Pipe mills and steel fabricators keep asking us how to move pipe and long stock between bays without rails. I want our own battery-driven transfer cart for that: 15 t, with four pipe racks, worked from a radio handset or a plug-in pendant. The plants' own maintenance crews will look after it, so they must reach battery and electrics from the side, with the load still on deck. Reckon on 40 a year, at no more than €45,000 each to build.

Bundles are 6 m long and up to 1.8 m wide. Crane drivers put the narrower ones down as much as 250 mm off the middle, and often one end first. The cart can be 6.1 m long and 2.5 m wide at most, with the deck no higher than 750 mm. Customers unload it with a 10 t crane, so keep it under 8.5 t. It has to turn on the spot with a full load, inside a 9 m circle, and travel at 13 m/min or better. Floors are concrete, with 1% slopes and dips of up to 40 mm under one wheel. I want 40 mm of clearance under the body. It works in halls and covered yards, with dust and some blown rain, and its sides get knocked. Make it 48 V to suit the chargers they own, with 6 kW of drive power and four hours of loaded travel. The battery must be vented to EN 62485-3. I want a stop button at every corner, and at each end a light and sound warning and something that notices an obstacle.

We're a steel fabrication shop. Our cutting table takes 3 x 1.5 m, and nothing we have can machine a whole frame once it is welded.

# The design

**What the floor and the crane ask for**

1. **Loads.** I allow 7.5 t for the cart, so 22.5 t rolls: 221 kN. At a rolling resistance of 0.025 that takes 5.5 kN, and a 1% slope adds 2.2 kN. A load 250 mm off the middle rolls the cart with 147 kN x 0.25 m = 37 kN·m.

**Turning 15 t in a 9 m circle**

2. **Two driven wheels and two casters.** The drive wheels are fixed and steer by their difference in speed. Four driven and steered units would also turn on the spot, but they double the drives and add four steering gears, against a €45,000 target.

3. **The drive axle stands 1,250 mm behind the middle.** The cart turns about this axle, and its front corner sweeps hypot(4,000, 1,100) = 4.15 m, an 8.3 m circle. Under the rear rack, at 2,340 mm, the axle would give 10.4 m. The price is a rear rack that overhangs by 1,090 mm. About 7.5 t x 1,250/1,090 = 8.6 t on that rack alone tips the tail, which is over half a bundle; with the axle at 1,100 mm, 6.7 t would do it. Two skids 50 mm above the floor catch a bundle that lands there with more.

**Keeping four wheels down in a 40 mm dip**

4. **The casters sit on a rocker.** Four wheels on a rigid frame would need the frame to twist by the depth of the dip, and hydraulic levelling costs more and needs more care. A welded beam swings 2.4 degrees each way on a 90 mm pin, which is 55 mm across casters 1,320 mm apart. When both swing inward on reversing, they touch the floor only 960 mm apart and 40 mm is left; 2 degrees would leave 33 mm.

5. **Gas springs share the roll.** A free rocker would leave all 37 kN·m to the drive axle, or 23 kN moved from wheel to wheel. Two 24 kN springs at each side hold 2 x 24 x 0.345 = 16.6 kN·m, which cuts that to 12.5 kN. Beyond that they give, and the rocker follows the floor. With the less loaded drive wheel in a dip they push the wrong way: (37 + 16.6)/1.62 = 33 kN.

6. **The beam passes under the girders.** Its two S355 webs are 40 mm thick and 111 mm deep at the throat, which is cut wide enough to pass the girder flanges by 4 mm at full swing. With the payload on the front two racks and both forks swung outward, a caster carries 79 kN at a lever of about 400 mm from the throat, a nominal stress of about 190 N/mm². A load 250 mm off the middle brings it to about 215, against a yield of 345. The notch at the throat's radius and fatigue from the swinging forks have still to be worked out.

**Wheels, shafts and torque**

7. **Treads.** The casters' trail moves their contact, so the worst drive wheel is in reverse: 69.5 + 12.5 = 82 kN on a level floor, and 69.5 + 33 = about 102 kN with the other in a dip. On 400 x 300 mm that is 0.68 and 0.85 N/mm² of diameter times width; a 200 mm tread would see 1.03 and 1.28. I use polyurethane cast on a cast steel core. The caster treads are 220 mm wide and crowned, so that they swing under load.

8. **The gearbox carries no wheel load.** Each drive wheel runs between two spherical roller bearings, which forgive a frame that is not machined. The bearing centres lie 196 mm from the wheel's middle: 51 kN x 0.196 m = 10.0 kN·m, about 116 N/mm² through the keyway of the 100 mm seat. A rubber-bushed arm holds the gearbox: 5,000 N·m over 0.677 m is 7.4 kN.

9. **Drives.** Two 3 kW motors make up the 6 kW. Each gives 19 x 125 x 0.9 = 2,140 N·m at the wheel, and the controllers limit the peak to the gearbox's 5,000. Rolling takes 550 N·m a drive, and 770 on the slope. Twisting the wheels from rest needs an estimated 4,500 with the load centred, so this case sets the gearbox. The speed is 12 rpm x π x 0.4 m = 15 m/min.

**A frame that our table can cut**

10. **Girders.** Two box girders share the 15 mm deck as their top flange. With all 15 t at the middle of the 3,200 mm span, each takes 59 kN·m; over a 160 mm lever and a 280 x 25 mm flange that is 53 N/mm². A load 250 mm off the middle lies over one girder: up to 107, against a yield of 225. Rolled HEB 160 beams would fit the same height, but on their own, with 311 cm³ each, they would run at 190 N/mm² with the load centred.

11. **Deck and machined faces.** The largest deck plates are 2,200 x 1,480 mm, with their seams under the racks. Pivot brackets and fork legs are bored as single plates with 0.3 to 0.4 mm of play, then welded on a mandrel. Threads for the wheel housings and skirts are cut on the welded frame.

12. **Racks.** Posts 800 mm high stand 2,050 mm apart. Each is a 120 x 60 x 6 mm tube and yields at about 11 kN at its tip, so it retains pipe but is no buffer for the crane.

**Battery and electrics from the side**

13. **Gel lead-acid cells.** Twenty-four cells of 400 Ah hold 19.2 kWh; four hours at about 2 kW take 8. Lithium would be lighter, but the mass limit has room and the price does not. A hatch in the deck would lie under the load, so the tray rolls out 600 mm sideways. To take it right out, the crew sets a roller stand before it and unbolts the sill. Air enters low at the back and gas leaves high at the front, through about 160 cm² each; the standard asks for 150.

14. **The cabinet is a drawer.** It comes out 550 mm with its looms plugged in. Foam gaskets are there to keep out dust and rain.

15. **Stops.** Four corner buttons, one on the panel, and those of pendant and radio lie in two channels, each with a force-guided relay. Both must hold for contactor and brakes to be fed and the controllers enabled.

16. **Cables.** Motor cables run in conduit outside the girders, the right one after crossing beneath them; signal looms run between them. The drawer's looms swing in loops; no other moving joint is crossed.

17. **Skirts.** Twelve 3 mm sheets on screws take the knocks and can be replaced singly.

**Making**

- Laser or plasma: plates and skirts. Saw: girders, tubes, angles. Brake: rack bars, battery tray, cabinet.
- Sand casting, then turning: wheel cores and bearing housings, which suits 160 cores and 160 housings a year.
- Turning and grinding: shafts, pins and axles.
- Moulding: the stop cups. At 160 a year their tool pays back slowly.
- Bought: gearboxes, motors, brakes, bearings, slewing rings, gas springs, cells, tracks, slides and switchgear.

**Assembly**

1. Weld the frame face down on its deck, turn it for the racks, and paint it. The rear bulkheads of the drive seats stand 10 mm from a cross member, so they are welded from the axle's side only.
2. Wire the cabinet on the bench, bolt in its slides and plug in the looms.
3. Build the wheel sets, bolt them to their seats, then slide on the gearmotors.
4. Build the rocker with springs and casters, lift it in, shim it and pin it.
5. Roll in the filled battery tray; fit sill, retainer and door.
6. Fit alarms and sensors, then the skirts.

**Check**

The safety scanners, weaker gas springs, moved or sealed isolator, socket cap and brake covers asked for below are not in the model that follows, and they hold up its release.

- 15 t, four racks: the girders hold by the sum above; the treads' rating and the rocker's fatigue are open; proof load to be tested.
- Bundles 1.8 m wide: met, 2,050 mm clear.
- 250 mm off the middle: room met for bundles up to 1.55 m wide, which still fit between the posts. The treads are not shown to hold: 82 kN and 0.68 N/mm², or 102 kN and 0.85 in a dip, which the polyurethane's supplier must confirm. Combined with a load on the rear three racks it is about 100 kN, or 120 in a dip: short moves only.
- One end first: met with limits. Above 8.6 t on the rear rack, which is over half a bundle, the tail rests on its skids until the bundle is level. As the tail drops, the front edge rises 50 x 4,000/1,090 = 183 mm, and later drops back: will the buyer keep people clear of it, or must props hold the tail during loading? 15 t on the two rear racks is held twice over (7.5 x 1,250 against 15 x 310) and leaves about 15 kN on both casters together. A stop on the brakes in reverse takes about 24 of the 46 kN·m that hold the tail up. Each drive wheel then carries 103 kN, and with the load 250 mm off the middle one would take about 120 kN: short moves only, and only with the load centred. On the front two racks, 84 kN a caster allows short moves only, and a stop asks for a friction of about 0.5 under the drive wheels, which may slide on a wet floor; with the load also 250 mm off the middle one caster takes about 96 kN, which is to be tested. So is a 15 t bundle that lands wholly on the front rack, which puts about 103 kN on each caster for a moment.
- Size: met, 5,500 x 2,200 mm, deck at 650 mm.
- Mass: met on the estimate of 7.5 t; to be weighed.
- 9 m circle: met, 8.3 m, or 8.7 m over a centred 6 m bundle. A bundle 150 mm too far forward makes it 2 x hypot(4,400, 900) = 9.0 m; how closely crane drivers place bundles lengthwise has to be checked.
- Turning on the spot loaded: to be tested. A load more than about 200 mm forward of the middle must roll into the turn, which falls short of the brief. Will the buyer accept that, or pay for steering gears on the two casters?
- Speed and slope: met, 15 m/min; 770 of 2,140 N·m.
- 40 mm dips: met in travel, 55 mm. When both casters swing inward on reversing, 960 mm x tan 2.4° = 40 mm leaves nothing for tolerance: each millimetre off the stops' welded 10 mm gap costs 4 mm, so the stops must be fitted to the gap. Empty, it is missed in that position, as the springs' 16.6 kN·m then outweigh the casters' 28.7 kN x 0.48 m = 13.8 kN·m and one caster may hang clear: the springs must come below 20 kN, and wheel contact be tested.
- Clearance: met on a level floor, 50 mm unloaded; to be measured under load. With one drive wheel in a 40 mm dip, about 14 mm is left under the battery's cradle. Must the 40 mm hold there too, at the price of larger wheels?
- 48 V and 6 kW: met. Do the customers' chargers have a curve for gel cells? One for wet cells would overcharge them and raise more gas. Four hours: to be tested.
- Venting: area met, about 160 cm² against 150. The isolator stands about 0.25 m from the outlet, within the 0.5 m that the standard keeps free of sparks; it must be moved or sealed against gas.
- Radio and pendant, corner stops, warnings: met; handset and pendant are bought as loose accessories.
- Obstacle sensing: missed. One sensor at each end does not cover the full width, so the operator still has to watch. At each end a safety laser scanner fit for dust and blown rain must cover the full width and reach beyond the bundle's end, and open both stop channels when its own end leads or swings; its mounting and price have to be worked out. It does not see along the cart's sides, which sweep outward on a turn and which the operator must still watch.
- Dust and rain: to be tested, once the charging socket has a cap and the brakes have dust covers; neither is in the model yet.
- Side access under load: met, by tray and drawer; the rear cells can be reached only with the tray out on its roller stand.
- €45,000: not costed; parts and hours must be priced before release. Two drives, the mechanical rocker and lead-acid cells serve it.

design.py (build123d, millimetres) builds the pieces and their assembly, and ends with product, the parts list, where each made piece names the folder of its shop programs. Its other words: bodies: what moves as one, the first standing still; joins: how the copies of a body hold; joints: a tree, each at 0 in the pose drawn; stops: copies that meet at the end of a range; couples: gears, screws, belts and cables; followers: pushed along until they touch; rolls: how it runs on the floor; order: each copy with the way it comes from, and how far; show: about six seconds of the product at work; along: threaded on before the wire is fixed; carries: the load of its use; yearly: how many are made in a year; spec: the ratings, loads, sizes and flows of such a product; drives: what moves each axis; tools: tool points with their payload; unit: two parts of one bought reducer or screw; harnesses: wires and cables with their ends, holds and runs, cut to length. Part 1 of 5:

FILE: design.py
"""Trackless battery transfer cart for 15 t, with four pipe racks. x runs across it, y along it; the front is -y."""
import math

from build123d import *


SIDES = (-1, 1)
X, Y, Z = Vector(1, 0, 0), Vector(0, 1, 0), Vector(0, 0, 1)
ON, UNDER = (Align.CENTER, Align.CENTER, Align.MIN), (Align.CENTER, Align.CENTER, Align.MAX)
PITCH = {3: 0.5, 4: 0.7, 5: 0.8, 6: 1, 8: 1.25, 10: 1.5, 12: 1.75, 16: 2, 20: 2.5}
CLEAR = {3: 3.2, 4: 4.5, 5: 5.5, 6: 7, 8: 9, 10: 11, 12: 13.5, 16: 17.5, 20: 22}
SHEET_HOLE = 6  # clears M5 in painted sheet

# Deck and racks
DECK_W, DECK_L, DECK_Z, DECK_T, LIP = 2200, 5500, 650, 15, 25
BODY_X, BODY_Y, SOFFIT = DECK_W / 2 - LIP, DECK_L / 2 - LIP, DECK_Z - DECK_T
RACK_PITCH, RACK_CLEAR = 1560, 2050
RACK_Y = [k * RACK_PITCH for k in (-1.5, -0.5, 0.5, 1.5)]
STRIP_L = 80  # the deck is cut to suit a 3000 x 1500 table, with its seams under the racks
DECK_END_L = DECK_L / 2 - RACK_Y[-1] + STRIP_L / 2
POST_W, POST_D, POST_WALL, POST_H, CAP_T = 120, 60, 6, 800, 4
POST_HOLE, POST_HOLE_GAUGE, POST_HOLE_Z = 11, 74, (120, 435, 750)
BAR_H, BAR_T, BAR_R = 56, 6, 8
BAR_RIB = (RACK_CLEAR - 10, 25, BAR_H - BAR_T)  # a flat bar under the crossbar's back takes the load to the deck
FOOT_GAPS, FOOT_GAP_L, FOOT_GAP_H, FOOT_PITCH = 8, 125, 6, 230

# Beam grid
EDGE_H, EDGE_W, EDGE_T = 150, 75, 10
COPE = 14  # the members keep clear of the edge angle's rolled root of R12, which is not drawn
BAND_Z, GRID_H = SOFFIT - EDGE_H, EDGE_H - EDGE_T
GRID_Z = SOFFIT - GRID_H
GIRDER_X, GIRDER_W, GIRDER_T, FLANGE_W, RIB_T = 240, 250, 25, 280, 12
GIRDER_Z = GRID_Z - GIRDER_T
CROSS_WALL, CROSS_R, STRINGER_X = 12, 18, 700
CROSS_L, TIE_L = BODY_X - EDGE_T - GIRDER_X - GIRDER_W / 2, 2 * GIRDER_X - GIRDER_W
STRINGER_L, STRINGER_Y = RACK_PITCH / 2 - GRID_H, [k * RACK_PITCH for k in (-0.75, 0, 1.25)]
PLATE_T = 25  # lugs, cheeks, bulkheads and fork legs
LIFT_Y, LIFT_X, LIFT_Z, LIFT_HOLE = 1590, 1000, 425, 55
SKID_T, SKID_Z, SKID_TOP, SKID_FOOT = 40, 50, 180, 130  # under the rear rack: they take a load that lands there first

# Wheels
WHEEL_D, AXLE_Y = 400, 1250
WHEEL_W, CASTER_W, TRACK, TREAD_EDGE, RIM_EDGE = 300, 220, 1620, 3, 2
AXLE_Z, HALF, CASTER_HALF = WHEEL_D / 2, WHEEL_W / 2, CASTER_W / 2
CORE_D, RIM_BORE, HUB_D, WEB_T, CORE_DRAFT, CORE_FILLET = 350, 290, 170, 32, 5, 12
CROSS_Y = sorted([*RACK_Y, *(k * RACK_PITCH for k in (-1, -0.25, 0.25, 1)), AXLE_Y])

# Drive axle: places along it count outward from the middle of the wheel
SEAT_D, COLLAR_D, JOURNAL_D, LAND_D, STUB_D, LOCK_D = 100, 110, 90, 80, 70, 85
BEARING_D, BEARING_W, BEARING_AT, FLOAT = 160, 40, HALF + 26, 1  # 22218; the inner one floats
HOUSING_AT, HOUSING_W, HOUSING_D, HOUSING_H = HALF + 6, 70, 220, 130
FOOT_L, FOOT_T, FOOT_BOLTS, SPOT_D, DRAFT = 370, 33, 300, 40, 1.5
SEAL_W, SEAL_RISE, SEAL_LIP = 12, 20, 3
COVER_T, COVER_H, COVER_PCD, NIPPLE_R = 12, 18, 190, 68
COVER_AT, SEAT_Z = HOUSING_AT + HOUSING_W, AXLE_Z + HOUSING_H
REDUCER_W, QUILL_L, QUILL_D, REDUCER_NOSE, REDUCER_TOP = 300, 320, 95, 385, 250
FACE_D, FACE_PCD, FACE_BOLTS = 280, 220, 8
SHAFT_END, STUB_AT = HALF + 84, -HALF - 115
STUB_END = STUB_AT - QUILL_L + 10
WHEEL_KEY, STUB_KEY = (28, 16, 200, 10, 6.4), (20, 12, 280, 7.5, 4.9)  # DIN 6885: width, height, length, depth in shaft and hub
SEAT_W, SEAT_L, SEAT_T, SEAT_WINDOW = WHEEL_W + 180, 490, 30, (WHEEL_W + 16, 350)
CHEEK_AT, CHEEK_L, CHEEK_ARCH, SHEAR_BLOCK = HALF + 12, 410, (100, 60), (60, 30, 20)
REDUCER_X = TRACK / 2 + STUB_AT - QUILL_L / 2
ARM_T, ARM_EYE, BUSH_D, BUSH_L, BUSH_SLEEVE, BUSH_RUBBER = 25, (-650, 190), 60, 50, 36, 42
ARM_X = REDUCER_X - REDUCER_W / 2 - ARM_T / 2
FLANGE_D, FLANGE_T, SPIGOT_D, MOTOR_PCD, MOTOR_SHAFT = 250, 14, 180, 215, 28  # IEC 100 B5 flange
MOTOR_D, MOTOR_L, TERMINAL_BOX, TERMINAL_AT, TERMINAL_TOP, MOTOR_GLAND_H, GLAND_L = 170, 270, (116, 100, 110), 190, 180, 150, 30
BRAKE_D, BRAKE_L, BRAKE_PCD, BRAKE_BORE, BRAKE_KEY, BRAKE_LEAD = 128, 48.4, 112, 20, 6, (40, 110)

# Rocker and casters
ROCKER_Y = -1950
CASTER_X, TRAIL, PIVOT_Z, ROCK = 660, 180, 330, 2.4
TREAD_CAMBER = 4.5  # the casters' treads are crowned, to swing under load and to lean with the rocker
CROWN_Z, CROWN_D, CROWN_T, CROWN_HOLE, CROWN_SPIGOT = 424, 410, 25, 200, 3
LEG_X, LEG_W, LEG_R, GUSSET_T = CASTER_HALF + 8, 260, 70, 20
CASTER_AXLE, CASTER_BEARING_D, CASTER_BEARING_W = 60, 110, 34
CASTER_SEAT = CASTER_BEARING_D - 0.05  # P7, as the outer rings turn under the load
SLEW_OD, SLEW_RACE, SLEW_ID, SLEW_H, SLEW_STEP, SLEW_OUTER_PCD, SLEW_INNER_PCD = 408, 315, 222, 54, 9, 372, 258
SLEW_Z = CROWN_Z + CROWN_T
SLEW_HOLES, KEY_HOLE = 20, 26  # the outer ring's threads; the holes in the crown through which a key reaches the pad screws
PAD_W, PAD_L, PAD_T, PAD_RECESS, PAD_SEAT = 430, 530, 40, 3, SLEW_RACE - 0.2
PAD_Z = SLEW_Z + SLEW_STEP + SLEW_H - PAD_RECESS
ROCKER_WEB_T, ROCKER_TOP, SADDLE_Z, SADDLE_L, SADDLE_T = 40, 590, 430, 620, 20  # the plate's welds end short of the webs' throats
FLANK_FOOT, FLANK_TOP, THROAT_R = 430, 440, 50  # where the webs rise beside the girders
ROCKER_W = PAD_L + 2 * ROCKER_WEB_T  # the webs pass the casters' sweep at their full depth
PIN_D, PIVOT_BUSH_D, PIVOT_BUSH_L, THRUST_T, BOSS_D, BOSS_L = 90, 105, 55, 8, 140, 840  # the bushes lie well clear of the boss's welds
THRUST_D, SHIM_T = 135, 3  # shims of 1 to 5 mm are picked to suit the welded brackets
BRACKET_T, BRACKET_AT = 40, BOSS_L / 2 + THRUST_T + SHIM_T + 0.5
EYE_PLAY = 0.3  # brackets and fork legs are bored singly and welded on a mandrel, which holds their eyes in line to 0.2
STOP_BLOCK = (80, ROCKER_W, 10)  # it reaches over both webs
STOP_X = (GIRDER_Z - STOP_BLOCK[2] - PIVOT_Z - (SADDLE_Z + SADDLE_T - PIVOT_Z) / math.cos(math.radians(ROCK))) / math.tan(math.radians(ROCK))
# Two gas springs at each side, shimmed to touch the girders on a level floor, hold the rocker level up to 16 kN m of roll.
GAS_D, GAS_BODY, GAS_ROD, GAS_STROKE, GAS_BOLTS = 75, 83, 45, 38, [(s * 20, 0) for s in SIDES]  # ISO 11901-3, 24 kN
GAS_X, GAS_SEAT = 345, (100, 100, 30)
GAS_Z = GIRDER_Z - GAS_STROKE - GAS_BODY
KEEPER_T, KEEPER_SLOT, KEEPER_PLAY, KEEPER_HOLES, PIN_NOSE = 8, 8, 0.4, ((-30, 28), (30, 28)), 20

# Skirts
SKIRT_T, SKIRT_Z, SEAM = 3, 100, 2
SKIRT_TOP, INNER_X, INNER_Y, HANGER_L = BAND_Z - 1, BODY_X - SKIRT_T, BODY_Y - SKIRT_T, BAND_Z - SKIRT_Z
SCREW_EDGE, SEAM_GAUGE = 24, 34
SCREW_Z = (SKIRT_Z + SCREW_EDGE, BAND_Z - SCREW_EDGE)
FRONT_SEAM, REAR_SEAM, END_SEAM, TAB_Y = -1050, 1957, -545, (1340, 1800)
PANEL_FROM, BATTERY_FROM, BAY_TO = -260, -400, 350
CORNER_LEG, JAMB, HANGER, HANGER_T, RAIL = 60, (50, 50), (80, 40), 8, (40, 8)
FRONT_RAIL = (CORNER_LEG - INNER_Y, FRONT_SEAM - HANGER[0] / 2)
PANEL_RAIL, BATTERY_RAIL = [(FRONT_SEAM + HANGER[0] / 2, y - JAMB[0]) for y in (PANEL_FROM, BATTERY_FROM)]
REAR_RAIL, END_RAIL = (BAY_TO + JAMB[0], REAR_SEAM - HANGER[0] / 2), (END_SEAM + HANGER[0] / 2, INNER_X - CORNER_LEG)
LIFT_WINDOW, VENT_Z, SLIT = (260, 148), 295, 7
CUP_Y, CUP_Z, CUP_W, CUP_MOUTH, CUP_DEPTH, CUP_T, CUP_SCREWS = 2548, 338, 132, 84, 34, 3, 112
ALARM_X, ALARM_Z, ALARM_WINDOW = -200, 268, (100, 122)
SENSOR_X, SENSOR_Z, SENSOR_WINDOW = 235, 325, (76, 66)
ISOLATOR_Y, ISOLATOR_Z, ISOLATOR_WINDOW = -545, 230, (100, 70)
SHELF_T, SHELF_R, SHELF_L, SHELF_Y = 6, 8, 115, 2603
ALARM_AT, SENSOR_AT, DEVICE_SCREWS = 81, 96, 44

# Battery: behind its door the tray rolls out sideways, until the buffers on its dog meet the sill
BAY_W = BAY_TO - BATTERY_FROM
DOOR_SHIM = (8.4, 24, 2)  # ISO 7093 washers between door and jambs, doubled or left out to suit the welded bay
DOOR_X, DOOR_W, DOOR_H, DOOR_FLANGE, DOOR_R, DOOR_SCREWS = 1017, BAY_W - 2 * DOOR_SHIM[2], 330, 45, 4, (-120, 120)
FINGER_HOLE, FINGER_GAUGE = 22, 340
CRADLE, CRADLE_T, CRADLE_Z, CRADLE_X, STRAP = (100, 60), 8, 58, (-560, 1065), (80, 15, 410)
STRAP_X = (-50, 430, 820)
ROLLWAY, ROLLWAY_T, ROLLWAY_X, ROLLWAY_AT = (1400, 50, 22), 3, 362, 43  # the roller track, and its distance from the runner's heel
ROLLER_D, ROLLER_H, ROLLER_PIN, ROLLER_PITCH, ROLLERS = 22, 26, 8, 96, 15
CELL, CELL_POST_H, CELL_POST_Y, CELL_PITCH, CELL_ROWS, CELL_COLUMNS = (210, 175, 330), 15, 50, (214, 176), 6, 4
BOX_FRONT, BOX_W, BOX_T, BOX_R, BOX_L, BOX_H = 960, 726, 5, 6, 1320, 370
BOX_X, BOX_Y, RUNNER_Z = BOX_FRONT - BOX_L / 2, (BATTERY_FROM + BAY_TO) / 2, CRADLE_Z + CRADLE_T
BOX_Z = RUNNER_Z + ROLLER_H
CELL_TOP = BOX_Z + BOX_T + CELL[2] + CELL_POST_H
ROW_X = [BOX_FRONT - BOX_T - 1 - CELL[0] / 2 - row * CELL_PITCH[0] for row in range(CELL_ROWS)]
PARTITION = (700, 150, 3)  # one behind every second row: it holds the cells, and ribs the floor from track to track
BUS_W, BUS_T, LUG_T, LINK_L, PACKER_T, PACKER_H = 25, 4, 2, CELL_PITCH[1] - 2 * CELL_POST_Y, 6, 350
BOX_EYE_T, BOX_EYE_L, BOX_EYE_Y, BOX_EYE_Z = 10, 52, 300, 385  # four lifting eyes, above the centre of mass
NOSE_L, NOSE_LEAD, HOME_STOP = 55, 25, (20, 50, 50)
SILL, SILL_BOLTS, RETAINER, RETAINER_BOLTS = (100, 610, 15), ((10, 36), 580), (40, 300, 30), 240  # the sill yields at 40 kN
SILL_X, DOG, DRAW_OUT = BOX_FRONT + 5, (30, 340, 30), 600  # drawn out, its centre of mass stays 120 behind the last roller
BUFFER, BUFFER_X = (40, 150, 25), SILL_X - SILL[0] / 2 - DRAW_OUT  # two stop the tray from 0.3 m/s in 9 mm, with 8 kN
BOX_VENTS, BOX_VENT_H = ((-342, 112), (240, 342)), 34  # 160 cm2 of outlet, high in the front; EN 62485-3 asks for 150
BOX_INLET, BOX_INLET_Z = (540, 30), 145  # and as much of inlet, low in the back
HOOD_X, HOOD_T, HOOD_LIP = (GIRDER_X + FLANGE_W / 2, DOOR_X - 2), 4, 30
GROMMETS, GROMMET_HOLE, GROMMET_Z = [CELL_PITCH[1] + s * LINK_L / 2 for s in SIDES], 20, 443  # in line with the two poles
SOCKET, SOCKET_Y, SOCKET_Z, POLE_PITCH, SOCKET_SCREWS = (80, 55, 25), -20, 250, 26, [(0, s * 14.3) for s in SIDES]  # SB175
SWITCH_X, SWITCH_PLATE, SWITCH_DEPTH = 1035, (170, 320), 40
GUARD, GUARD_AT, GUARD_T, GUARD_FLANGE = (140, 206, 72), (0, 66), 3, 18  # over the studs of isolator and main fuse

# Cabinet: a sealed drawer on locking slides; its looms stay plugged and follow it in loops
CABINET_W, CABINET_H, CABINET_Z, PANEL_X = 560, 238, 165, -1040
CABINET_Y = (PANEL_FROM + BAY_TO) / 2
CABINET_T, CABINET_R, CABINET_L, LID_T, LID_LIP = 3, 4, 550, 2, 32
GASKET_T, GASKET_GAP, RIM_W, FRONT_OPENING = 3, 2, 25, (506, 198)  # the foam is squeezed by a third
CABINET_X = PANEL_X + 2 * CABINET_T + GASKET_GAP + CABINET_L / 2
WALL_X, PANEL_Z = CABINET_X + CABINET_L / 2 + CABINET_T, CABINET_Z + CABINET_H / 2
PANEL_SCREWS = [(s * u, v) for s in SIDES for u, v in ((265, -80), (265, 100), (100, -108), (100, 108))]
LID_SCREWS = [(s * x, t * y) for s in SIDES for t in SIDES for x, y in ((250, 266), (85, 266), (262, 70))]
LEDGE_X, BEARER_X, CABINET_RAIL = -1060, -510, (6, 100)
BEARER_TOP = CRADLE_Z + CRADLE[1] + HANGER_T
SLIDE, SLIDE_Z, SLIDE_SCREWS = (CABINET_L, 53, 19), 196, [(x, 0) for x in (-215, -110, 110, 215)]  # length and travel, height, thickness
# Controls: to the right of and above the middle of the panel
CONTROLS = {"stop": (15, 10), "key": (-205, 0), "lamp": (-135, 10), "start": (110, 20), "mode": (190, 25)}
METER_AT, PENDANT_AT, FUSE_AT, CHARGE_AT, AERIAL_AT, FLANGE_SCREWS = (-20, 72), (-170, -65), (-112, -68), (-20, -68), (170, -50), 84
INSERT_CUT = (65, 35)
FLANGE_HOLES = [(u + s * FLANGE_SCREWS / 2, v) for u, v in (METER_AT, CHARGE_AT) for s in SIDES]
BACKPLATE, BACKPLATE_BOLTS = (480, 500, 6), (444, 460)
GEAR_Z, POST_TOP = CABINET_Z + CABINET_T + BACKPLATE[2], 66
CONTROLLER_AT, CONTACTOR_AT, BLOCK_AT = ((-690, 220), (-690, 55)), (-680, -95), ((-620, -185), (-790, -185))
CONVERTER_AT, RECEIVER_AT, RESISTOR_AT, BOARD_AT = (-850, -95), (-870, 5), (-570, -70), (-870, 185)
PHASE_POSTS, SUPPLY_POSTS, CONTACTOR_POSTS, BLOCK_POSTS = [(62, y) for y in (-36, 0, 36)], [(10, 0), (-40, 0)], [(0, 25), (0, -25)], [(x, 0) for x in (-60, -20, 20, 60)]
FEET = {"Motor controller": [(x, y) for x in (-88, 88) for y in (-60, 60)], "Main contactor": [(-38, 0), (38, 0)], "Stud block": [(-40, 0), (40, 0)],
        "Converter": [(-78, 0), (78, 0)], "Radio receiver": [(-58, 0), (58, 0)], "Precharge resistor": [(0, -32), (0, 32)]}
GEAR_AT = {"Motor controller": CONTROLLER_AT, "Main contactor": [CONTACTOR_AT], "Stud block": BLOCK_AT, "Converter": [CONVERTER_AT], "Radio receiver": [RECEIVER_AT], "Precharge resistor": [RESISTOR_AT]}
BOARD, BOARD_HOLES, STANDOFF_H = (120, 200, 1.6), [(x, y) for x in (-54, 54) for y in (-94, 0, 94)] + [(3, -94)], 10
ROD_D, MOTOR_ROD, END_ROD_Y, NEAR_ROD_Y, LOOP_ROD_Y, CROSS_ROD_L = 12, (740, 1670), 2530, (-450, 520), 790, 2060
CROSS_ROD_Y, ROD_FOOT = (-END_ROD_Y, END_ROD_Y, *NEAR_ROD_Y, -LOOP_ROD_Y, LOOP_ROD_Y), (25, 30, BAND_Z - GIRDER_Z)
LACING_X, LACING_Y, LACING_Z, LACING_L, SHORT_LACING_L = -930, (-55, 137), 365, CABINET_W - 2 * CABINET_T, 465
# Every loom is plugged at the back wall, and leaves it sideways
DRIVE_SOCKETS, SIGNAL_SOCKETS, SUPPLY_SOCKET = [(y, z) for (_, y), z in zip(CONTROLLER_AT, (262, 312))], [(100, 362), (175, 362)], (-120, 262)  # y and z
HAN_BODY, HAN_CUT, HAN_SCREWS, HAN_H, HAN_HOOD_H = (93.5, 43), (82, 35), [(s * 51.5, t * 16) for s in SIDES for t in SIDES], 29, 76  # heavy-duty housing, size 16 B
CONDUIT_D, CONDUIT_X, CONDUIT_ASIDE = 31, 445, 21  # a motor's conduit, where it runs, and how far beside its rod it lies


def broken(outline):
    """Corners (diameter, z) of a turned outline; a third number chamfers its corner."""
    points = []
    for before, (d, z, *size), after in zip([outline[-1], *outline], outline, [*outline[1:], outline[0]]):
        if not size:
            points.append((d, z))
            continue
        for other in (before, after):
            share = size[0] / math.hypot((other[0] - d) / 2, other[1] - z)
            points.append((d + (other[0] - d) * share, z + (other[1] - z) * share))
    return points


def half_section(outline):
    with BuildSketch(Plane.XZ) as section:
        Polygon(*[(d / 2, z) for d, z in broken(outline)], align=None)
    return section.sketch


def ring(bore, outside, low, high, edge=0):
    """Outline of a plain ring."""
    return [(d, z, edge) if edge else (d, z) for d, z in ((bore, low), (outside, low), (outside, high), (bore, high))]


def bolt_circle(pcd, count, start=None):
    angles = [math.radians((180 / count if start is None else start) + 360 * k / count) for k in range(count)]
    return [(pcd / 2 * math.cos(a), pcd / 2 * math.sin(a)) for a in angles]


def middle(span):
    return (span[0] + span[1]) / 2


def turned(outline):
    with BuildPart() as piece:
        revolve(half_section(outline), Axis.Z)
    return piece.part


def plate(length, width, thickness, holes=(), corner=0):
    """A flat rectangle on z = 0, with holes (x, y, diameter)."""
    with BuildPart() as piece:
        with BuildSketch() as blank:
            Rectangle(length, width)
            if corner:
                fillet(blank.vertices(), corner)
            for x, y, d in holes:
                with Locations((x, y)):
                    Circle(d / 2, mode=Mode.SUBTRACT)
        extrude(amount=thickness)
    return piece.part


def angle_section(w, h, wall):
    with BuildSketch() as section:
        Polygon((0, 0), (w, 0), (w, wall), (wall, wall), (wall, h), (0, h), align=None)
    return section.sketch


# ---- Deck, beam grid and racks

def make_deck_plate():
    return plate(DECK_W, RACK_PITCH - STRIP_L, DECK_T)


def make_deck_strip():
    return plate(DECK_W, STRIP_L, DECK_T)


def make_deck_end():
    with BuildPart() as end:
        with BuildSketch() as blank:
            Rectangle(DECK_W, DECK_END_L)
            fillet(blank.vertices().group_by(Axis.Y)[-1], LIP)
        extrude(amount=DECK_T)
    return end.part


def make_girder_web():
    return plate(GIRDER_T, 2 * (BODY_Y - EDGE_T - COPE), GRID_H)


def make_girder_flange():
    return plate(FLANGE_W, 2 * (BODY_Y - EDGE_W), GIRDER_T)


def make_girder_rib():
    with BuildPart() as rib:
        with BuildSketch() as blank:
            Rectangle(GIRDER_W - 2 * GIRDER_T, GRID_H)
            chamfer(blank.vertices(), 18)  # clears the long welds
        extrude(amount=RIB_T)
    return rib.part


def grid_tube(length):
    with BuildPart() as tube:
        with BuildSketch():
            RectangleRounded(GRID_H, GRID_H, CROSS_R)
            RectangleRounded(GRID_H - 2 * CROSS_WALL, GRID_H - 2 * CROSS_WALL, CROSS_R - CROSS_WALL, mode=Mode.SUBTRACT)
        extrude(amount=length / 2, both=True)
    return tube.part


def make_cross_member():
    with BuildPart() as member:
        add(grid_tube(CROSS_L))
        with Locations((0, -GRID_H / 2, CROSS_L / 2)):
            Box(GRID_H, 2 * COPE, 2 * COPE, mode=Mode.SUBTRACT)
    return member.part


def make_girder_tie():
    return grid_tube(TIE_L)


def make_stringer():
    return grid_tube(STRINGER_L)


def edge_member(half_length):
    with BuildPart() as member:
        extrude(angle_section(EDGE_W, EDGE_H, EDGE_T), half_length, both=True)
        for s in SIDES:
            split(bisect_by=Plane((0, 0, s * half_length), z_dir=(-1, 0, -s)))  # mitre
    return member.part


def make_side_member():
    return edge_member(BODY_Y)


def make_end_member():
    return edge_member(BODY_X)


def make_lifting_lug():
    top, step, nose = GRID_Z - LIFT_Z, BODY_X - EDGE_W - LIFT_X - 2, 66
    with BuildPart() as lug:
        with BuildSketch() as blank:
            Polygon((-200, top), (-50, -62), (nose, -62), (nose, top - EDGE_T), (step, top - EDGE_T), (step, top), align=None)
            fillet(blank.vertices().group_by(Axis.Y)[0], 35)
            Circle(LIFT_HOLE / 2, mode=Mode.SUBTRACT)
        extrude(amount=PLATE_T)
    return lug.part


def make_skid():
    top = GIRDER_Z - SKID_Z
    with BuildPart() as skid:
        with BuildSketch() as blank:
            Polygon((-SKID_FOOT / 2, 0), (SKID_FOOT / 2, 0), (SKID_TOP / 2, top), (-SKID_TOP / 2, top), align=None)
            fillet(blank.vertices().group_by(Axis.Y)[0], 25)
        extrude(amount=SKID_T)
    return skid.part


def make_rack_post():
    with BuildPart() as post:
        with BuildSketch():
            RectangleRounded(POST_D, POST_W, BAR_R)
            RectangleRounded(POST_D - 2 * POST_WALL, POST_W - 2 * POST_WALL, BAR_R - POST_WALL, mode=Mode.SUBTRACT)
        extrude(amount=POST_H - CAP_T)
        with BuildSketch(Plane.YZ):  # for the screws of a liner
            with Locations(*[(s * POST_HOLE_GAUGE / 2, z) for s in SIDES for z in POST_HOLE_Z]):
                Circle(POST_HOLE / 2)
        extrude(amount=POST_D, mode=Mode.SUBTRACT)
    return post.part


def make_post_cap():
    return plate(POST_D, POST_W, CAP_T, corner=BAR_R)


def folded_channel(width, height, t, r):
    """Section across x of a channel that stands on its back."""
    with BuildSketch(Plane.YZ) as section:
        with Locations((0, height)):
            RectangleRounded(width, 2 * height, r + t)
            RectangleRounded(width - 2 * t, 2 * (height - t), r, mode=Mode.SUBTRACT)
            Rectangle(width, height, align=(Align.CENTER, Align.MIN), mode=Mode.SUBTRACT)
    return section.sketch


def make_rack_bar():
    with BuildPart() as bar:
        extrude(folded_channel(POST_W, BAR_H, BAR_T, BAR_R), RACK_CLEAR / 2, both=True)
        with Locations((0, 0, BAR_H)), GridLocations(FOOT_PITCH, 0, FOOT_GAPS, 1):
            Box(FOOT_GAP_L, POST_W, FOOT_GAP_H, align=UNDER, mode=Mode.SUBTRACT)  # leaves the row of feet
    return bar.part


def make_rack_rib():
    return plate(*BAR_RIB)


# ---- Drive seats and wheel sets

SEAT_BOLTS = [(s * (HOUSING_AT + HOUSING_W / 2), t * FOOT_BOLTS / 2) for s in SIDES for t in SIDES]


def make_drive_seat():
    with BuildPart() as seat:
        with BuildSketch():
            RectangleRounded(SEAT_W, SEAT_L, 20)
            RectangleRounded(*SEAT_WINDOW, 15, mode=Mode.SUBTRACT)
        extrude(amount=SEAT_T)
        with Locations(*SEAT_BOLTS):
            Hole(20 / 2)
    return seat.part


def make_seat_cheek():
    height = SOFFIT - SEAT_Z - SEAT_T
    with BuildPart() as cheek:
        with BuildSketch():
            Rectangle(CHEEK_L, height, align=(Align.CENTER, Align.MIN))
            with Locations((0, height)):
                RectangleRounded(GRID_H + 2, 2 * GRID_H, 12, mode=Mode.SUBTRACT)  # straddles the cross member
            with GridLocations(CHEEK_L, 0, 2, 1):
                RectangleRounded(2 * CHEEK_ARCH[0], 2 * CHEEK_ARCH[1], 25, mode=Mode.SUBTRACT)  # keeps cheek and welds off the seat's threads
        extrude(amount=PLATE_T)
    return cheek.part


def make_seat_bulkhead():
    height, out, girder = SOFFIT - SEAT_Z - SEAT_T, CHEEK_AT + PLATE_T, GIRDER_X + GIRDER_W / 2 - TRACK / 2
    with BuildPart() as bulkhead:
        with BuildSketch():
            Polygon((-HALF - 60, 0), (out, 0), (out, height), (girder, height), (girder, height - GRID_H), (-HALF - 180, height - GRID_H), align=None)
        extrude(amount=PLATE_T)
    return bulkhead.part


def make_shear_block():
    return plate(*SHEAR_BLOCK)


def make_torque_lug():
    top = GIRDER_Z - AXLE_Z - ARM_EYE[1]
    with BuildPart() as lug:
        with BuildSketch() as blank:
            Polygon((-40, -40), (40, -40), (52, top), (-52, top), align=None)
            fillet(blank.vertices().group_by(Axis.Y)[0], 30)
        extrude(amount=PLATE_T)
        Hole(20 / 2)
    return lug.part


def wheel_section(half, stock=0):
    """Half section of the wheel casting: hub, web and rim, with stock on what is turned."""
    face, lean = half + stock, CORE_DRAFT * stock / (half - WEB_T / 2)
    with BuildSketch(Plane.XZ) as section:
        Polygon((0, -face), (CORE_D / 2 + 0.8 * stock, -face), (CORE_D / 2 + 1.6 * stock, 0), (CORE_D / 2 + 0.8 * stock, face), (0, face), align=None)
        for s in SIDES:
            pocket = [(HUB_D / 2 - lean, s * face), (HUB_D / 2 + CORE_DRAFT, s * WEB_T / 2), (RIM_BORE / 2 - CORE_DRAFT, s * WEB_T / 2), (RIM_BORE / 2 + lean, s * face)]
            Polygon(*pocket[::s], align=None, mode=Mode.SUBTRACT)
        fillet([v for v in section.vertices() if math.isclose(abs(v.Y), WEB_T / 2)], CORE_FILLET)
        if not stock:
            chamfer([v for v in section.vertices() if math.isclose(v.X, CORE_D / 2) and abs(v.Y) > 1], RIM_EDGE)
    return section.sketch


def make_drive_wheel_core():
    with BuildPart() as core:
        revolve(wheel_section(HALF), Axis.Z)
        Hole(SEAT_D / 2)
        chamfer(core.edges().filter_by(GeomType.CIRCLE).filter_by(lambda e: math.isclose(e.radius, SEAT_D / 2)), 1)
        Box(SEAT_D / 2 + WHEEL_KEY[4], WHEEL_KEY[0], WHEEL_W, align=(Align.MIN, Align.CENTER, Align.CENTER), mode=Mode.SUBTRACT)
    return core.part


def make_caster_wheel_core():
    with BuildPart() as core:
        revolve(wheel_section(CASTER_HALF), Axis.Z)
        Hole(SEAT_D / 2)
        with Locations((0, 0, CASTER_HALF), (0, 0, -CASTER_HALF)):
            Hole(CASTER_SEAT / 2, CASTER_BEARING_W)
        chamfer(core.edges().filter_by(GeomType.CIRCLE).filter_by(lambda e: math.isclose(e.radius, CASTER_SEAT / 2) and math.isclose(abs(e.arc_center.Z), CASTER_HALF)), 1)
    return core.part


def tread_side(half, shoulder):
    """One side of a tread (diameter, z), from the rim, whose chamfer it fills, out to the running face."""
    return [(CORE_D, half - RIM_EDGE), (CORE_D - 2 * RIM_EDGE, half), (shoulder - 2 * TREAD_EDGE, half), (shoulder, half - TREAD_EDGE)]


def make_drive_tread():
    side = tread_side(HALF, WHEEL_D)
    return turned([(d, -z) for d, z in side] + side[::-1])


def make_caster_tread():
    side = [(d / 2, z) for d, z in tread_side(CASTER_HALF, WHEEL_D - 2 * TREAD_CAMBER)]
    other = [(r, -z) for r, z in reversed(side)]
    with BuildPart() as tread:
        with BuildSketch(Plane.XZ):
            with BuildLine():
                Polyline(*other, *side)
                ThreePointArc(side[-1], (WHEEL_D / 2, 0), other[0])
            make_face()
        revolve(axis=Axis.Z)
    return tread.part


CLIP_AT, CLIP_T, CLIP_GROOVE = -BEARING_AT - FLOAT - BEARING_W, 3, 86.5  # DIN 471
LOCK_AT = BEARING_AT + BEARING_W
HUB_PRESS, STUB_SEAT = 0.09, STUB_D - 0.03
RELIEF_R, RELIEF_DEPTH, RELIEF_SLOPE, RELIEF_RUN = 2, 1, 15, 5  # the stub's round root lies inside the hollow shaft's chamfer, and the grinding wheel runs out in it
RELIEF_D, RELIEF_AT = STUB_SEAT - 2 * RELIEF_DEPTH, STUB_AT - RELIEF_R
DRIVE_SHAFT = [(0, STUB_END), (STUB_SEAT, STUB_END, 2), (STUB_SEAT, STUB_AT, RELIEF_R - RELIEF_DEPTH), (LAND_D, STUB_AT, 1.5), (LAND_D, CLIP_AT - 9), (JOURNAL_D + 0.03, CLIP_AT - 9, 1),
               (JOURNAL_D + 0.03, -BEARING_AT - FLOAT), (COLLAR_D, -BEARING_AT - FLOAT, 2), (COLLAR_D, -HALF, 0.5), (SEAT_D + HUB_PRESS, -HALF), (SEAT_D + HUB_PRESS, HALF - 2, 1.5),
               (JOURNAL_D + 0.03, HALF - 2), (JOURNAL_D + 0.03, LOCK_AT - 4, 1), (LOCK_D, LOCK_AT - 4), (LOCK_D, SHAFT_END, 1.5), (0, SHAFT_END)]
SHAFT_GROOVES = [(CLIP_GROOVE, CLIP_AT - CLIP_T - 0.15, CLIP_AT), (LOCK_D - 3, LOCK_AT - 4, LOCK_AT)]  # circlip; thread relief
SHAFT_KEYS = [(WHEEL_KEY, SEAT_D, 0), (STUB_KEY, STUB_D, (STUB_AT + STUB_END) / 2)]
END_THREAD = 42


def blind_thread(d, depth):
    """A tapped hole at each of the current locations, drilled three pitches deeper."""
    Cylinder(d / 2, depth, align=UNDER, mode=Mode.SUBTRACT)
    Cylinder((d - PITCH[d]) / 2, depth + 3 * PITCH[d], align=UNDER, mode=Mode.SUBTRACT)


def make_drive_shaft():
    with BuildPart() as shaft:
        revolve(half_section(DRIVE_SHAFT), Axis.Z)
        for d, low, high in SHAFT_GROOVES:
            revolve(half_section(ring(d, SEAT_D, low, high)), Axis.Z, mode=Mode.SUBTRACT)
        with BuildSketch(Plane.XZ):
            with Locations(Pos(RELIEF_D / 2 + RELIEF_R, RELIEF_AT) * Rot(Z=RELIEF_SLOPE - 90) * Pos(RELIEF_RUN / 2, 0)):
                SlotCenterToCenter(RELIEF_RUN, 2 * RELIEF_R)
        revolve(axis=Axis.Z, mode=Mode.SUBTRACT)
        for (width, _, length, depth, _), d, z in SHAFT_KEYS:
            with BuildSketch(Plane.YZ.offset(d / 2 - depth)):
                with Locations((0, z)):
                    SlotOverall(length, width, rotation=90)
            extrude(amount=depth + 1, mode=Mode.SUBTRACT)
        with Locations(Plane((0, 0, STUB_END), z_dir=-Z)):
            blind_thread(20, END_THREAD)
    return shaft.part


SEAL_SLEEVE = [(JOURNAL_D + 0.1, 0, 0.5), (COLLAR_D, 0, 1), (COLLAR_D, BEARING_AT - HALF, 1), (JOURNAL_D + 0.1, BEARING_AT - HALF, 0.5)]
END_PLATE = [(CLEAR[20], -5, 1), (STUB_D - 0.2, -5, 1), (STUB_D - 0.2, 0), (QUILL_D - 7, 0, 1), (QUILL_D - 7, 10, 1), (CLEAR[20], 10, 1)]  # piloted in the hollow shaft


def make_seal_sleeve():
    return turned(SEAL_SLEEVE)


def make_shaft_end_plate():
    return turned(END_PLATE)


def housing_casting(stock):
    """The housing as cast, parted at its middle, with stock on the foot and on the cover's face."""
    r, ear, sole = HOUSING_D / 2, HOUSING_H - FOOT_T - 2, HOUSING_H + stock
    with BuildPart() as casting:
        with BuildSketch(Plane.XY.offset(HOUSING_W / 2)) as outline:
            with BuildLine():
                Polyline((r, 0), (r, ear), (FOOT_L / 2, ear), (FOOT_L / 2, sole), (-FOOT_L / 2, sole), (-FOOT_L / 2, ear), (-r, ear), (-r, 0))
                ThreePointArc((-r, 0), (0, -r), (r, 0))
            make_face()
            fillet(outline.vertices().filter_by_position(Axis.Y, ear - 1, ear + 1), 12)
        extrude(outline.sketch, HOUSING_W / 2 + stock, dir=Z, taper=DRAFT)
        extrude(-outline.sketch.face(), HOUSING_W / 2, dir=-Z, taper=DRAFT)
    return casting.part


HOUSING_BORE = [(0, HOUSING_W), (BEARING_D + 2, HOUSING_W), (BEARING_D, HOUSING_W - 1), (BEARING_D, BEARING_AT - HOUSING_AT), (146, BEARING_AT - HOUSING_AT), (146, SEAL_LIP + SEAL_W + 1.5),
                (COLLAR_D + SEAL_RISE, SEAL_LIP + SEAL_W + 1.5, 1), (COLLAR_D + SEAL_RISE, SEAL_LIP), (COLLAR_D + 6, SEAL_LIP), (COLLAR_D + 6, -1), (0, -1)]
CAST_STOCK, COVER_THREAD = 4, 22


def make_bearing_housing():
    with BuildPart() as housing:
        add(housing_casting(CAST_STOCK))
        split(bisect_by=Plane((0, 0, HOUSING_W), z_dir=-Z))
        split(bisect_by=Plane((0, HOUSING_H, 0), z_dir=-Y))
        revolve(half_section(HOUSING_BORE), Axis.Z, mode=Mode.SUBTRACT)
        with Locations((0, 0, HOUSING_W)), Locations(*bolt_circle(COVER_PCD, 4)):
            blind_thread(10, COVER_THREAD)
        with Locations(Plane((0, HOUSING_H - FOOT_T, HOUSING_W / 2), X, -Y)), GridLocations(FOOT_BOLTS, 0, 2, 1):
            Hole(CLEAR[20] / 2, FOOT_T)
            Cylinder(SPOT_D / 2, 5, align=ON, mode=Mode.SUBTRACT)
    return housing.part


# The blind cover clamps its bearing; the seal cover leaves its bearing free to float.
BLIND_COVER = [(0, 11), (146, 11), (146, LOCK_AT - COVER_AT), (BEARING_D - 0.1, LOCK_AT - COVER_AT, 1), (BEARING_D - 0.1, 0.3), (216, 0.3), (216, COVER_T, 1), (162, COVER_T), (162, COVER_H, 1), (0, COVER_H)]
SEAL_COVER = [(LAND_D + 4, 4), (146, 4), (146, LOCK_AT - COVER_AT + 2 * FLOAT), (BEARING_D - 0.1, LOCK_AT - COVER_AT + 2 * FLOAT, 1), (BEARING_D - 0.1, 0), (216, 0), (216, COVER_T, 1), (162, COVER_T), (162, COVER_H, 1),
              (LAND_D + SEAL_RISE, COVER_H, 1), (LAND_D + SEAL_RISE, 7), (LAND_D + 4, 7)]


def bearing_cover(outline):
    with BuildPart() as cover:
        revolve(half_section(outline), Axis.Z)
        with Locations(*bolt_circle(COVER_PCD, 4)):
            Hole(CLEAR[10] / 2)
        with Locations((0, NIPPLE_R)):
            Hole(6 / 2)
    return cover.part


def make_blind_cover():
    return bearing_cover(BLIND_COVER)


def make_seal_cover():
    return bearing_cover(SEAL_COVER)


TOOLING_HOLE = 6.6  # for the screws that hold a plate on the mill
ARM_TOOLING = [(round(part * ARM_EYE[0]), round(part * ARM_EYE[1])) for part in (-0.12, 0.35, 0.6, 0.85)]
PAD_TOOLING = [(s * (PAD_W / 2 - 25), t * 90) for s in SIDES for t in SIDES]


def make_torque_arm():
    reach, big, small = math.hypot(*ARM_EYE), FACE_D / 2, BUSH_D / 2 + 25
    lean = math.asin((big - small) / reach)
    near, far = [(x + r * math.sin(lean), r * math.cos(lean)) for x, r in ((0, big), (reach, small))]
    with BuildPart() as arm:
        with BuildSketch():
            Polygon((near[0], -near[1]), (far[0], -far[1]), far, near, align=None, rotation=math.degrees(math.atan2(ARM_EYE[1], ARM_EYE[0])))
            Circle(big)
            Circle(QUILL_D / 2 + 12, mode=Mode.SUBTRACT)
            with Locations(ARM_EYE):
                Circle(small)
        extrude(amount=ARM_T)
        with Locations((*ARM_EYE, ARM_T)):
            CounterSinkHole(BUSH_D / 2, BUSH_D / 2 + 1, counter_sink_angle=90)
        with Locations(*bolt_circle(FACE_PCD, FACE_BOLTS)):
            Hole(CLEAR[16] / 2)
        with Locations(*ARM_TOOLING):
            Hole(TOOLING_HOLE / 2)
    return arm.part


# ---- Rocker and casters

def keeper_holes(pin):
    return [(x, pin / 2 - KEEPER_SLOT + y) for x, y in KEEPER_HOLES]


def make_pivot_bracket():
    top, reach = GIRDER_Z - PIVOT_Z, GIRDER_X + GIRDER_W / 2
    with BuildPart() as bracket:
        with BuildSketch() as blank:
            Polygon((-80, -105), (80, -105), (reach, top - 50), (reach, top), (-reach, top), (-reach, top - 50), align=None)
            fillet(blank.vertices().group_by(Axis.Y)[0], 100)
            with Locations((0, top)):
                RectangleRounded(140, 60, 20, mode=Mode.SUBTRACT)  # the front loom passes here
        extrude(amount=BRACKET_T)
        with Locations((0, 0, BRACKET_T)):
            CounterSinkHole((PIN_D + EYE_PLAY) / 2, (PIN_D + EYE_PLAY) / 2 + 1, counter_sink_angle=90)
        with Locations(*keeper_holes(PIN_D)):
            Hole(10 / 2)
    return bracket.part


def make_rocker_stop():
    return plate(*STOP_BLOCK)


def make_rocker_web():
    """It dips under the girders and rises over the casters' sweep, with a wide radius in the throat between."""
    tip, saddle = CASTER_X + PAD_W / 2, SADDLE_Z + SADDLE_T
    half = [(x, z - PIVOT_Z) for x, z in ((100, 220), (360, 255), (422, 335), (530, 400), (tip, PAD_Z - 20), (tip, PAD_Z + PAD_T + 20), (CASTER_X, ROCKER_TOP), (FLANK_TOP, ROCKER_TOP), (FLANK_FOOT, saddle))]
    with BuildPart() as web:
        with BuildSketch() as blank:
            Polygon(*half, *[(-x, z) for x, z in reversed(half)], align=None)
            for (x, _), radius in ((half[2], 150), (half[3], 150), (half[-1], THROAT_R)):
                fillet([v for v in blank.vertices() if math.isclose(abs(v.X), x)], radius)
            Circle(BOSS_D / 2 + 0.5, mode=Mode.SUBTRACT)
        extrude(amount=ROCKER_WEB_T)
    return web.part


def make_rocker_plate():
    return plate(SADDLE_L, PAD_L, SADDLE_T)


def make_spring_seat():
    return plate(*GAS_SEAT, [(*at, CLEAR[8]) for at in GAS_BOLTS])


def make_spring_shim():
    return plate(GAS_D, GAS_D, SHIM_T, [(*at, CLEAR[8]) for at in GAS_BOLTS], 8)


def make_rocker_pad():
    with BuildPart() as pad:
        with BuildSketch():
            Rectangle(PAD_W, PAD_L)
            Circle(CROWN_HOLE / 2, mode=Mode.SUBTRACT)
        extrude(amount=PAD_T)
        with Locations((0, 0, PAD_T)):
            Hole(PAD_SEAT / 2, PAD_RECESS)  # seats and centres the slewing ring
        with Locations(*bolt_circle(SLEW_INNER_PCD, 8)):
            Hole(16 / 2)
        with Locations(*PAD_TOOLING):
            Hole(TOOLING_HOLE / 2)
    return pad.part


NIPPLE_THREAD = 10
BOSS_BORE, BOSS_COLLAR = 100, 150  # the tube's own sizes: its bore holds the grease, its shoulders space the webs
BOSS_END = [(BOSS_COLLAR, ROCKER_W / 2 - ROCKER_WEB_T), (BOSS_D, ROCKER_W / 2 - ROCKER_WEB_T), (BOSS_D, BOSS_L / 2, 1), (PIVOT_BUSH_D, BOSS_L / 2, 1),
            (PIVOT_BUSH_D, BOSS_L / 2 - PIVOT_BUSH_L - 2), (BOSS_BORE, BOSS_L / 2 - PIVOT_BUSH_L - 2)]
ROCKER_BOSS = BOSS_END + [(d, -z, *edge) for d, z, *edge in reversed(BOSS_END)]
BUSH_PRESS = 0.1  # the bore closes by as much when the bush is pressed in
PIVOT_BUSH = [(PIN_D + BUSH_PRESS, -PIVOT_BUSH_L, 1), (PIVOT_BUSH_D + BUSH_PRESS, -PIVOT_BUSH_L, 1), (PIVOT_BUSH_D + BUSH_PRESS, 0), (THRUST_D, 0), (THRUST_D, THRUST_T, 1), (PIN_D + BUSH_PRESS, THRUST_T, 1)]


def make_rocker_boss():
    with BuildPart() as boss:
        revolve(half_section(ROCKER_BOSS), Axis.Z)
        with Locations(Plane.XZ.offset(BOSS_COLLAR / 2)):
            Hole(6 / 2, NIPPLE_THREAD)  # grease nipple
            Hole(5 / 2, BOSS_D / 2)
    return boss.part


def make_pivot_bush():
    return turned(PIVOT_BUSH)


def make_pivot_shim():
    return turned(ring(PIN_D + 1, THRUST_D + 5, 0, SHIM_T))


def pin_outline(d, reach):
    return [(0, -reach - 3), (d, -reach - 3, 3), (d, reach + PIN_NOSE, 2), (0, reach + PIN_NOSE)]


PIN_REACH, AXLE_REACH = BRACKET_AT + BRACKET_T, LEG_X + PLATE_T
PIVOT_PIN, AXLE_PIN = pin_outline(PIN_D - 0.07, PIN_REACH), pin_outline(CASTER_AXLE - 0.03, AXLE_REACH)


def kept_pin(outline, d, reach):
    with BuildPart() as pin:
        revolve(half_section(outline), Axis.Z)
        with Locations((0, d / 2 - KEEPER_SLOT - 0.2, reach - KEEPER_PLAY)):
            Box(d, d, KEEPER_T + 2 * KEEPER_PLAY, align=(Align.CENTER, Align.MIN, Align.MIN), mode=Mode.SUBTRACT)
    return pin.part


def make_pivot_pin():
    return kept_pin(PIVOT_PIN, PIN_D, PIN_REACH)


def make_caster_axle():
    return kept_pin(AXLE_PIN, CASTER_AXLE, AXLE_REACH)


AXLE_SPACER = ring(CASTER_AXLE + 0.2, 74, 0, LEG_X - CASTER_HALF - 0.5, 0.5)


def make_axle_spacer():
    return turned(AXLE_SPACER)


def make_keeper_plate():
    with BuildPart() as keeper:
        with BuildSketch():
            RectangleRounded(96, 45, 4, align=(Align.CENTER, Align.MIN))
        extrude(amount=KEEPER_T)
        with Locations(*KEEPER_HOLES):
            Hole(CLEAR[10] / 2)
    return keeper.part


FORK_CROWN = [(CROWN_HOLE, 0), (CROWN_D, 0), (CROWN_D, CROWN_T), (SLEW_RACE + 0.8, CROWN_T), (SLEW_RACE + 0.8, CROWN_T + CROWN_SPIGOT, 1), (CROWN_HOLE, CROWN_T + CROWN_SPIGOT)]
# Over the tread the load presses crown and ring together; the screws stand ahead of and beside the legs, where a key reaches them.
CROWN_SCREWS = [bolt_circle(SLEW_OUTER_PCD, SLEW_HOLES)[k] for k in (1, 8, 11, 13, 14, 15, 16, 18)]
KEY_HOLES = bolt_circle(SLEW_INNER_PCD, 8)[5:7]  # each quarter turn of the fork brings them under two pad screws


def make_fork_crown():
    with BuildPart() as crown:
        revolve(half_section(FORK_CROWN), Axis.Z)
        with Locations(*CROWN_SCREWS):
            Hole(CLEAR[16] / 2)
        with Locations(*KEY_HOLES):
            Hole(KEY_HOLE / 2)
    return crown.part


def make_fork_leg():
    top = CROWN_Z - AXLE_Z
    with BuildPart() as leg:
        with BuildSketch() as blank:
            Polygon((-LEG_R, -LEG_R), (LEG_R, -LEG_R), (LEG_R, LEG_R), (LEG_W / 2 - TRAIL, top), (-LEG_W / 2 - TRAIL, top), (-LEG_W / 2 - TRAIL, top - 30), align=None)
            fillet(blank.vertices().group_by(Axis.Y)[0], LEG_R - 5)
        extrude(amount=PLATE_T)
        with Locations((0, 0, PLATE_T)):
            CounterSinkHole((CASTER_AXLE + EYE_PLAY) / 2, (CASTER_AXLE + EYE_PLAY) / 2 + 1, counter_sink_angle=90)
        with Locations(*keeper_holes(CASTER_AXLE)):
            Hole(10 / 2)
    return leg.part

def make_fork_gusset():
    with BuildPart() as gusset:
        with BuildSketch():
            Polygon((0, 0), (0, -130), (12, -130), (52, -15), (52, 0), align=None)
        extrude(amount=GUSSET_T)
    return gusset.part


# ---- Skirts and what carries them

HANGER_HOLES = (SCREW_EDGE - HANGER_L / 2, HANGER_L / 2 - SCREW_EDGE)


def make_corner_post():
    with BuildPart() as post:
        extrude(angle_section(CORNER_LEG, CORNER_LEG, HANGER_T), HANGER_L / 2, both=True)
        with Locations(Plane.XZ, Plane.YZ), Locations(*[(SCREW_EDGE, z) for z in HANGER_HOLES]):
            Hole(8 / 2, HANGER_T)
    return post.part


def make_bay_jamb():
    with BuildPart() as jamb:
        extrude(angle_section(*JAMB, HANGER_T), HANGER_L / 2, both=True)
        with Locations(Plane.XZ), Locations(*[(SCREW_EDGE, z) for z in HANGER_HOLES]):
            Hole(8 / 2, HANGER_T)
    return jamb.part


def make_door_jamb():
    with BuildPart() as jamb:
        add(make_bay_jamb())
        with Locations(Plane.YZ), Locations(*[(SCREW_EDGE, z) for z in DOOR_SCREWS]):
            Hole(8 / 2, HANGER_T)
    return jamb.part


DOOR_HOLE_AT = INNER_X - SCREW_EDGE - DOOR_X


def make_battery_door():
    with BuildPart() as door:
        extrude(folded_channel(DOOR_W, DOOR_FLANGE, SKIRT_T, DOOR_R), DOOR_H / 2, both=True)
        with Locations(Plane.XZ), Locations(*[(x, DOOR_HOLE_AT) for x in DOOR_SCREWS]):
            Hole(10 / 2)
        with GridLocations(0, FINGER_GAUGE, 1, 2):
            Hole(FINGER_HOLE / 2)
    return door.part


def make_seam_hanger():
    with BuildPart() as hanger:
        with BuildSketch():
            Rectangle(*HANGER, align=(Align.CENTER, Align.MIN))
            with Locations((0, HANGER_T)):
                Rectangle(HANGER[0] - 2 * HANGER_T, HANGER[1], align=(Align.CENTER, Align.MIN), mode=Mode.SUBTRACT)
        extrude(amount=HANGER_L / 2, both=True)
        with Locations(Plane.XZ), Locations(*[(s * SEAM_GAUGE / 2, z) for s in SIDES for z in HANGER_HOLES]):
            Hole(8 / 2, HANGER_T)
    return hanger.part


def skirt_rail(span):
    return plate(span[1] - span[0], *RAIL, [(0, 0, 8)])


def make_front_rail():
    return skirt_rail(FRONT_RAIL)


def make_long_rail():
    return skirt_rail(REAR_RAIL)


def make_panel_rail():
    return skirt_rail(PANEL_RAIL)


def make_short_rail():
    return skirt_rail(BATTERY_RAIL)


def make_skirt_tab():
    return skirt_rail((-SCREW_EDGE, SCREW_EDGE))


def wheel_vent():
    """Openings in the form of a wheel under its bracket; three bridges hold the middle."""
    with BuildSketch() as vent:
        for outer, inner in ((152, 152 - SLIT), (116, 88)):
            Circle(outer)
            Circle(inner, mode=Mode.SUBTRACT)
        with Locations((0, 8)):
            Rectangle(320, 160, align=(Align.CENTER, Align.MIN), mode=Mode.SUBTRACT)
        Rectangle(10, 320, mode=Mode.SUBTRACT)
        half = [(48, 62), (48, 103 - SLIT), (188 - SLIT, 103 - SLIT), (188 - SLIT, 54), (148, 27), (152, 21), (188, 50), (188, 103)]
        Polygon(*half, *[(-u, v) for u, v in reversed(half)], align=None)
        Circle(33)
    return vent.sketch


def skirt_screws(columns, rail=None, tabs=()):
    return [(u, z) for u in columns for z in SCREW_Z] + [(middle(rail), SCREW_Z[0]) for rail in [rail] if rail] + [(u, SCREW_Z[1]) for u in tabs]


SKIRT_SCREWS = {
    "Front skirt": skirt_screws((SCREW_EDGE - INNER_Y, FRONT_SEAM - SEAM_GAUGE / 2), FRONT_RAIL, [-y for y in TAB_Y]),
    "Panel skirt": skirt_screws((FRONT_SEAM + SEAM_GAUGE / 2, PANEL_FROM - SCREW_EDGE), PANEL_RAIL),
    "Isolator skirt": skirt_screws((FRONT_SEAM + SEAM_GAUGE / 2, BATTERY_FROM - SCREW_EDGE), BATTERY_RAIL),
    "Axle skirt": skirt_screws((BAY_TO + SCREW_EDGE, REAR_SEAM - SEAM_GAUGE / 2), REAR_RAIL, TAB_Y),
    "Rear skirt": skirt_screws((REAR_SEAM + SEAM_GAUGE / 2, INNER_Y - SCREW_EDGE)),
    "Short end skirt": skirt_screws((SCREW_EDGE - INNER_X, END_SEAM - SEAM_GAUGE / 2)),
    "Long end skirt": skirt_screws((END_SEAM + SEAM_GAUGE / 2, INNER_X - SCREW_EDGE), END_RAIL, [middle(END_RAIL)]),
}


def skirt(name, start, end, windows=(), vent=None, cup=None):
    """A skirt from start to end along its side, at its height above the floor; windows are (along, height, size)."""
    with BuildPart() as sheet:
        with BuildSketch():
            with Locations((start, SKIRT_Z)):
                RectangleRounded(end - start, SKIRT_TOP - SKIRT_Z, 2, align=(Align.MIN, Align.MIN))
            with Locations(*SKIRT_SCREWS[name]):
                Circle(10 / 2, mode=Mode.SUBTRACT)
            for u, z, size in windows:
                with Locations((u, z)):
                    RectangleRounded(*size, size[0] // 12, mode=Mode.SUBTRACT)
            if vent:
                openings = wheel_vent()
                with Locations((vent, VENT_Z)):
                    add(openings, mode=Mode.SUBTRACT)
            if cup:
                with Locations((cup, CUP_Z)):
                    RectangleRounded(CUP_MOUTH + 2 * CUP_T + 2, CUP_MOUTH + 2 * CUP_T + 2, 4, mode=Mode.SUBTRACT)
                    with GridLocations(CUP_SCREWS, CUP_SCREWS, 2, 2):
                        Circle(SHEET_HOLE / 2, mode=Mode.SUBTRACT)
        extrude(amount=SKIRT_T)
    return sheet.part


def lifting_window(y):
    return y, SKIRT_TOP, (LIFT_WINDOW[0], 2 * LIFT_WINDOW[1])


def make_front_skirt():
    return skirt("Front skirt", 0.5 - INNER_Y, FRONT_SEAM - SEAM / 2, [lifting_window(-LIFT_Y)], ROCKER_Y, -CUP_Y)


def make_panel_skirt():
    return skirt("Panel skirt", FRONT_SEAM + SEAM / 2, PANEL_FROM)


def make_isolator_skirt():
    return skirt("Isolator skirt", FRONT_SEAM + SEAM / 2, BATTERY_FROM, [(ISOLATOR_Y, ISOLATOR_Z, ISOLATOR_WINDOW)])


def make_axle_skirt():
    return skirt("Axle skirt", BAY_TO, REAR_SEAM - SEAM / 2, [lifting_window(LIFT_Y)], AXLE_Y)


def make_rear_skirt():
    return skirt("Rear skirt", REAR_SEAM + SEAM / 2, INNER_Y - 0.5, cup=CUP_Y)


def make_short_end_skirt():
    return skirt("Short end skirt", -BODY_X, END_SEAM - SEAM / 2)


def make_long_end_skirt():
    return skirt("Long end skirt", END_SEAM + SEAM / 2, BODY_X, [(x, z - 2 + size[1] / 2, size) for x, z, size in ((ALARM_X, ALARM_Z, ALARM_WINDOW), (SENSOR_X, SENSOR_Z, SENSOR_WINDOW))])


def cup_body(wall):
    """The drafted outside of the cup, or with a wall its hollow."""
    with BuildPart() as body:
        with BuildSketch(Plane.XY.offset(wall)):
            RectangleRounded(CUP_MOUTH + 2 * (CUP_T - wall), CUP_MOUTH + 2 * (CUP_T - wall), 9 - wall)
        extrude(amount=-CUP_DEPTH, taper=DRAFT)
        fillet(body.edges().group_by(Axis.Z)[0], 5 - wall)
    return body.part


def make_stop_cup():
    with BuildPart() as cup:
        with BuildSketch():
            RectangleRounded(CUP_W, CUP_W, 8)
        extrude(amount=CUP_T)
        add(cup_body(0))
        add(cup_body(CUP_T), mode=Mode.SUBTRACT)
        Hole(22.5 / 2)  # IEC 60947-5-1, 22 mm
        with GridLocations(CUP_SCREWS, CUP_SCREWS, 2, 2):
            Hole(CLEAR[5] / 2)
    return cup.part


# Width, length and height of each bracket, and the holes in its shelf
ALARM_SHELF, SENSOR_SHELF = [(90, SHELF_L, GIRDER_Z - top + SHELF_T, [(s * DEVICE_SCREWS / 2, at) for s in SIDES]) for top, at in ((ALARM_Z, ALARM_AT), (SENSOR_Z, SENSOR_AT))]


def shelf_bracket(width, length, height, holes):
    """An L that hangs from the beam grid."""
    with BuildPart() as bracket:
        with BuildSketch(Plane.YZ) as section:
            Polygon((0, 0), (length, 0), (length, SHELF_T), (SHELF_T, SHELF_T), (SHELF_T, height), (0, height), align=None)
            fillet(section.vertices().sort_by_distance((SHELF_T, SHELF_T))[0], SHELF_R)
            fillet(section.vertices().sort_by_distance((0, 0))[0], SHELF_R + SHELF_T)
        extrude(amount=width / 2, both=True)
        with Locations(*holes):
            Hole(SHEET_HOLE / 2)
    return bracket.part


def make_alarm_bracket():
    return shelf_bracket(*ALARM_SHELF)


def make_sensor_bracket():
    return shelf_bracket(*SENSOR_SHELF)


def cable_rod(length):
    with BuildPart() as rod:
        Cylinder(ROD_D / 2, length)
    return rod.part


def make_long_tie_rod():
    return cable_rod(2 * RACK_Y[-1] + GRID_H / 2)


def make_short_tie_rod():
    return cable_rod(MOTOR_ROD[1] - MOTOR_ROD[0])


def make_cross_tie_rod():
    return cable_rod(CROSS_ROD_L)


def make_rod_foot():
    return plate(*ROD_FOOT)


def make_lacing_bar():
    return cable_rod(LACING_L)
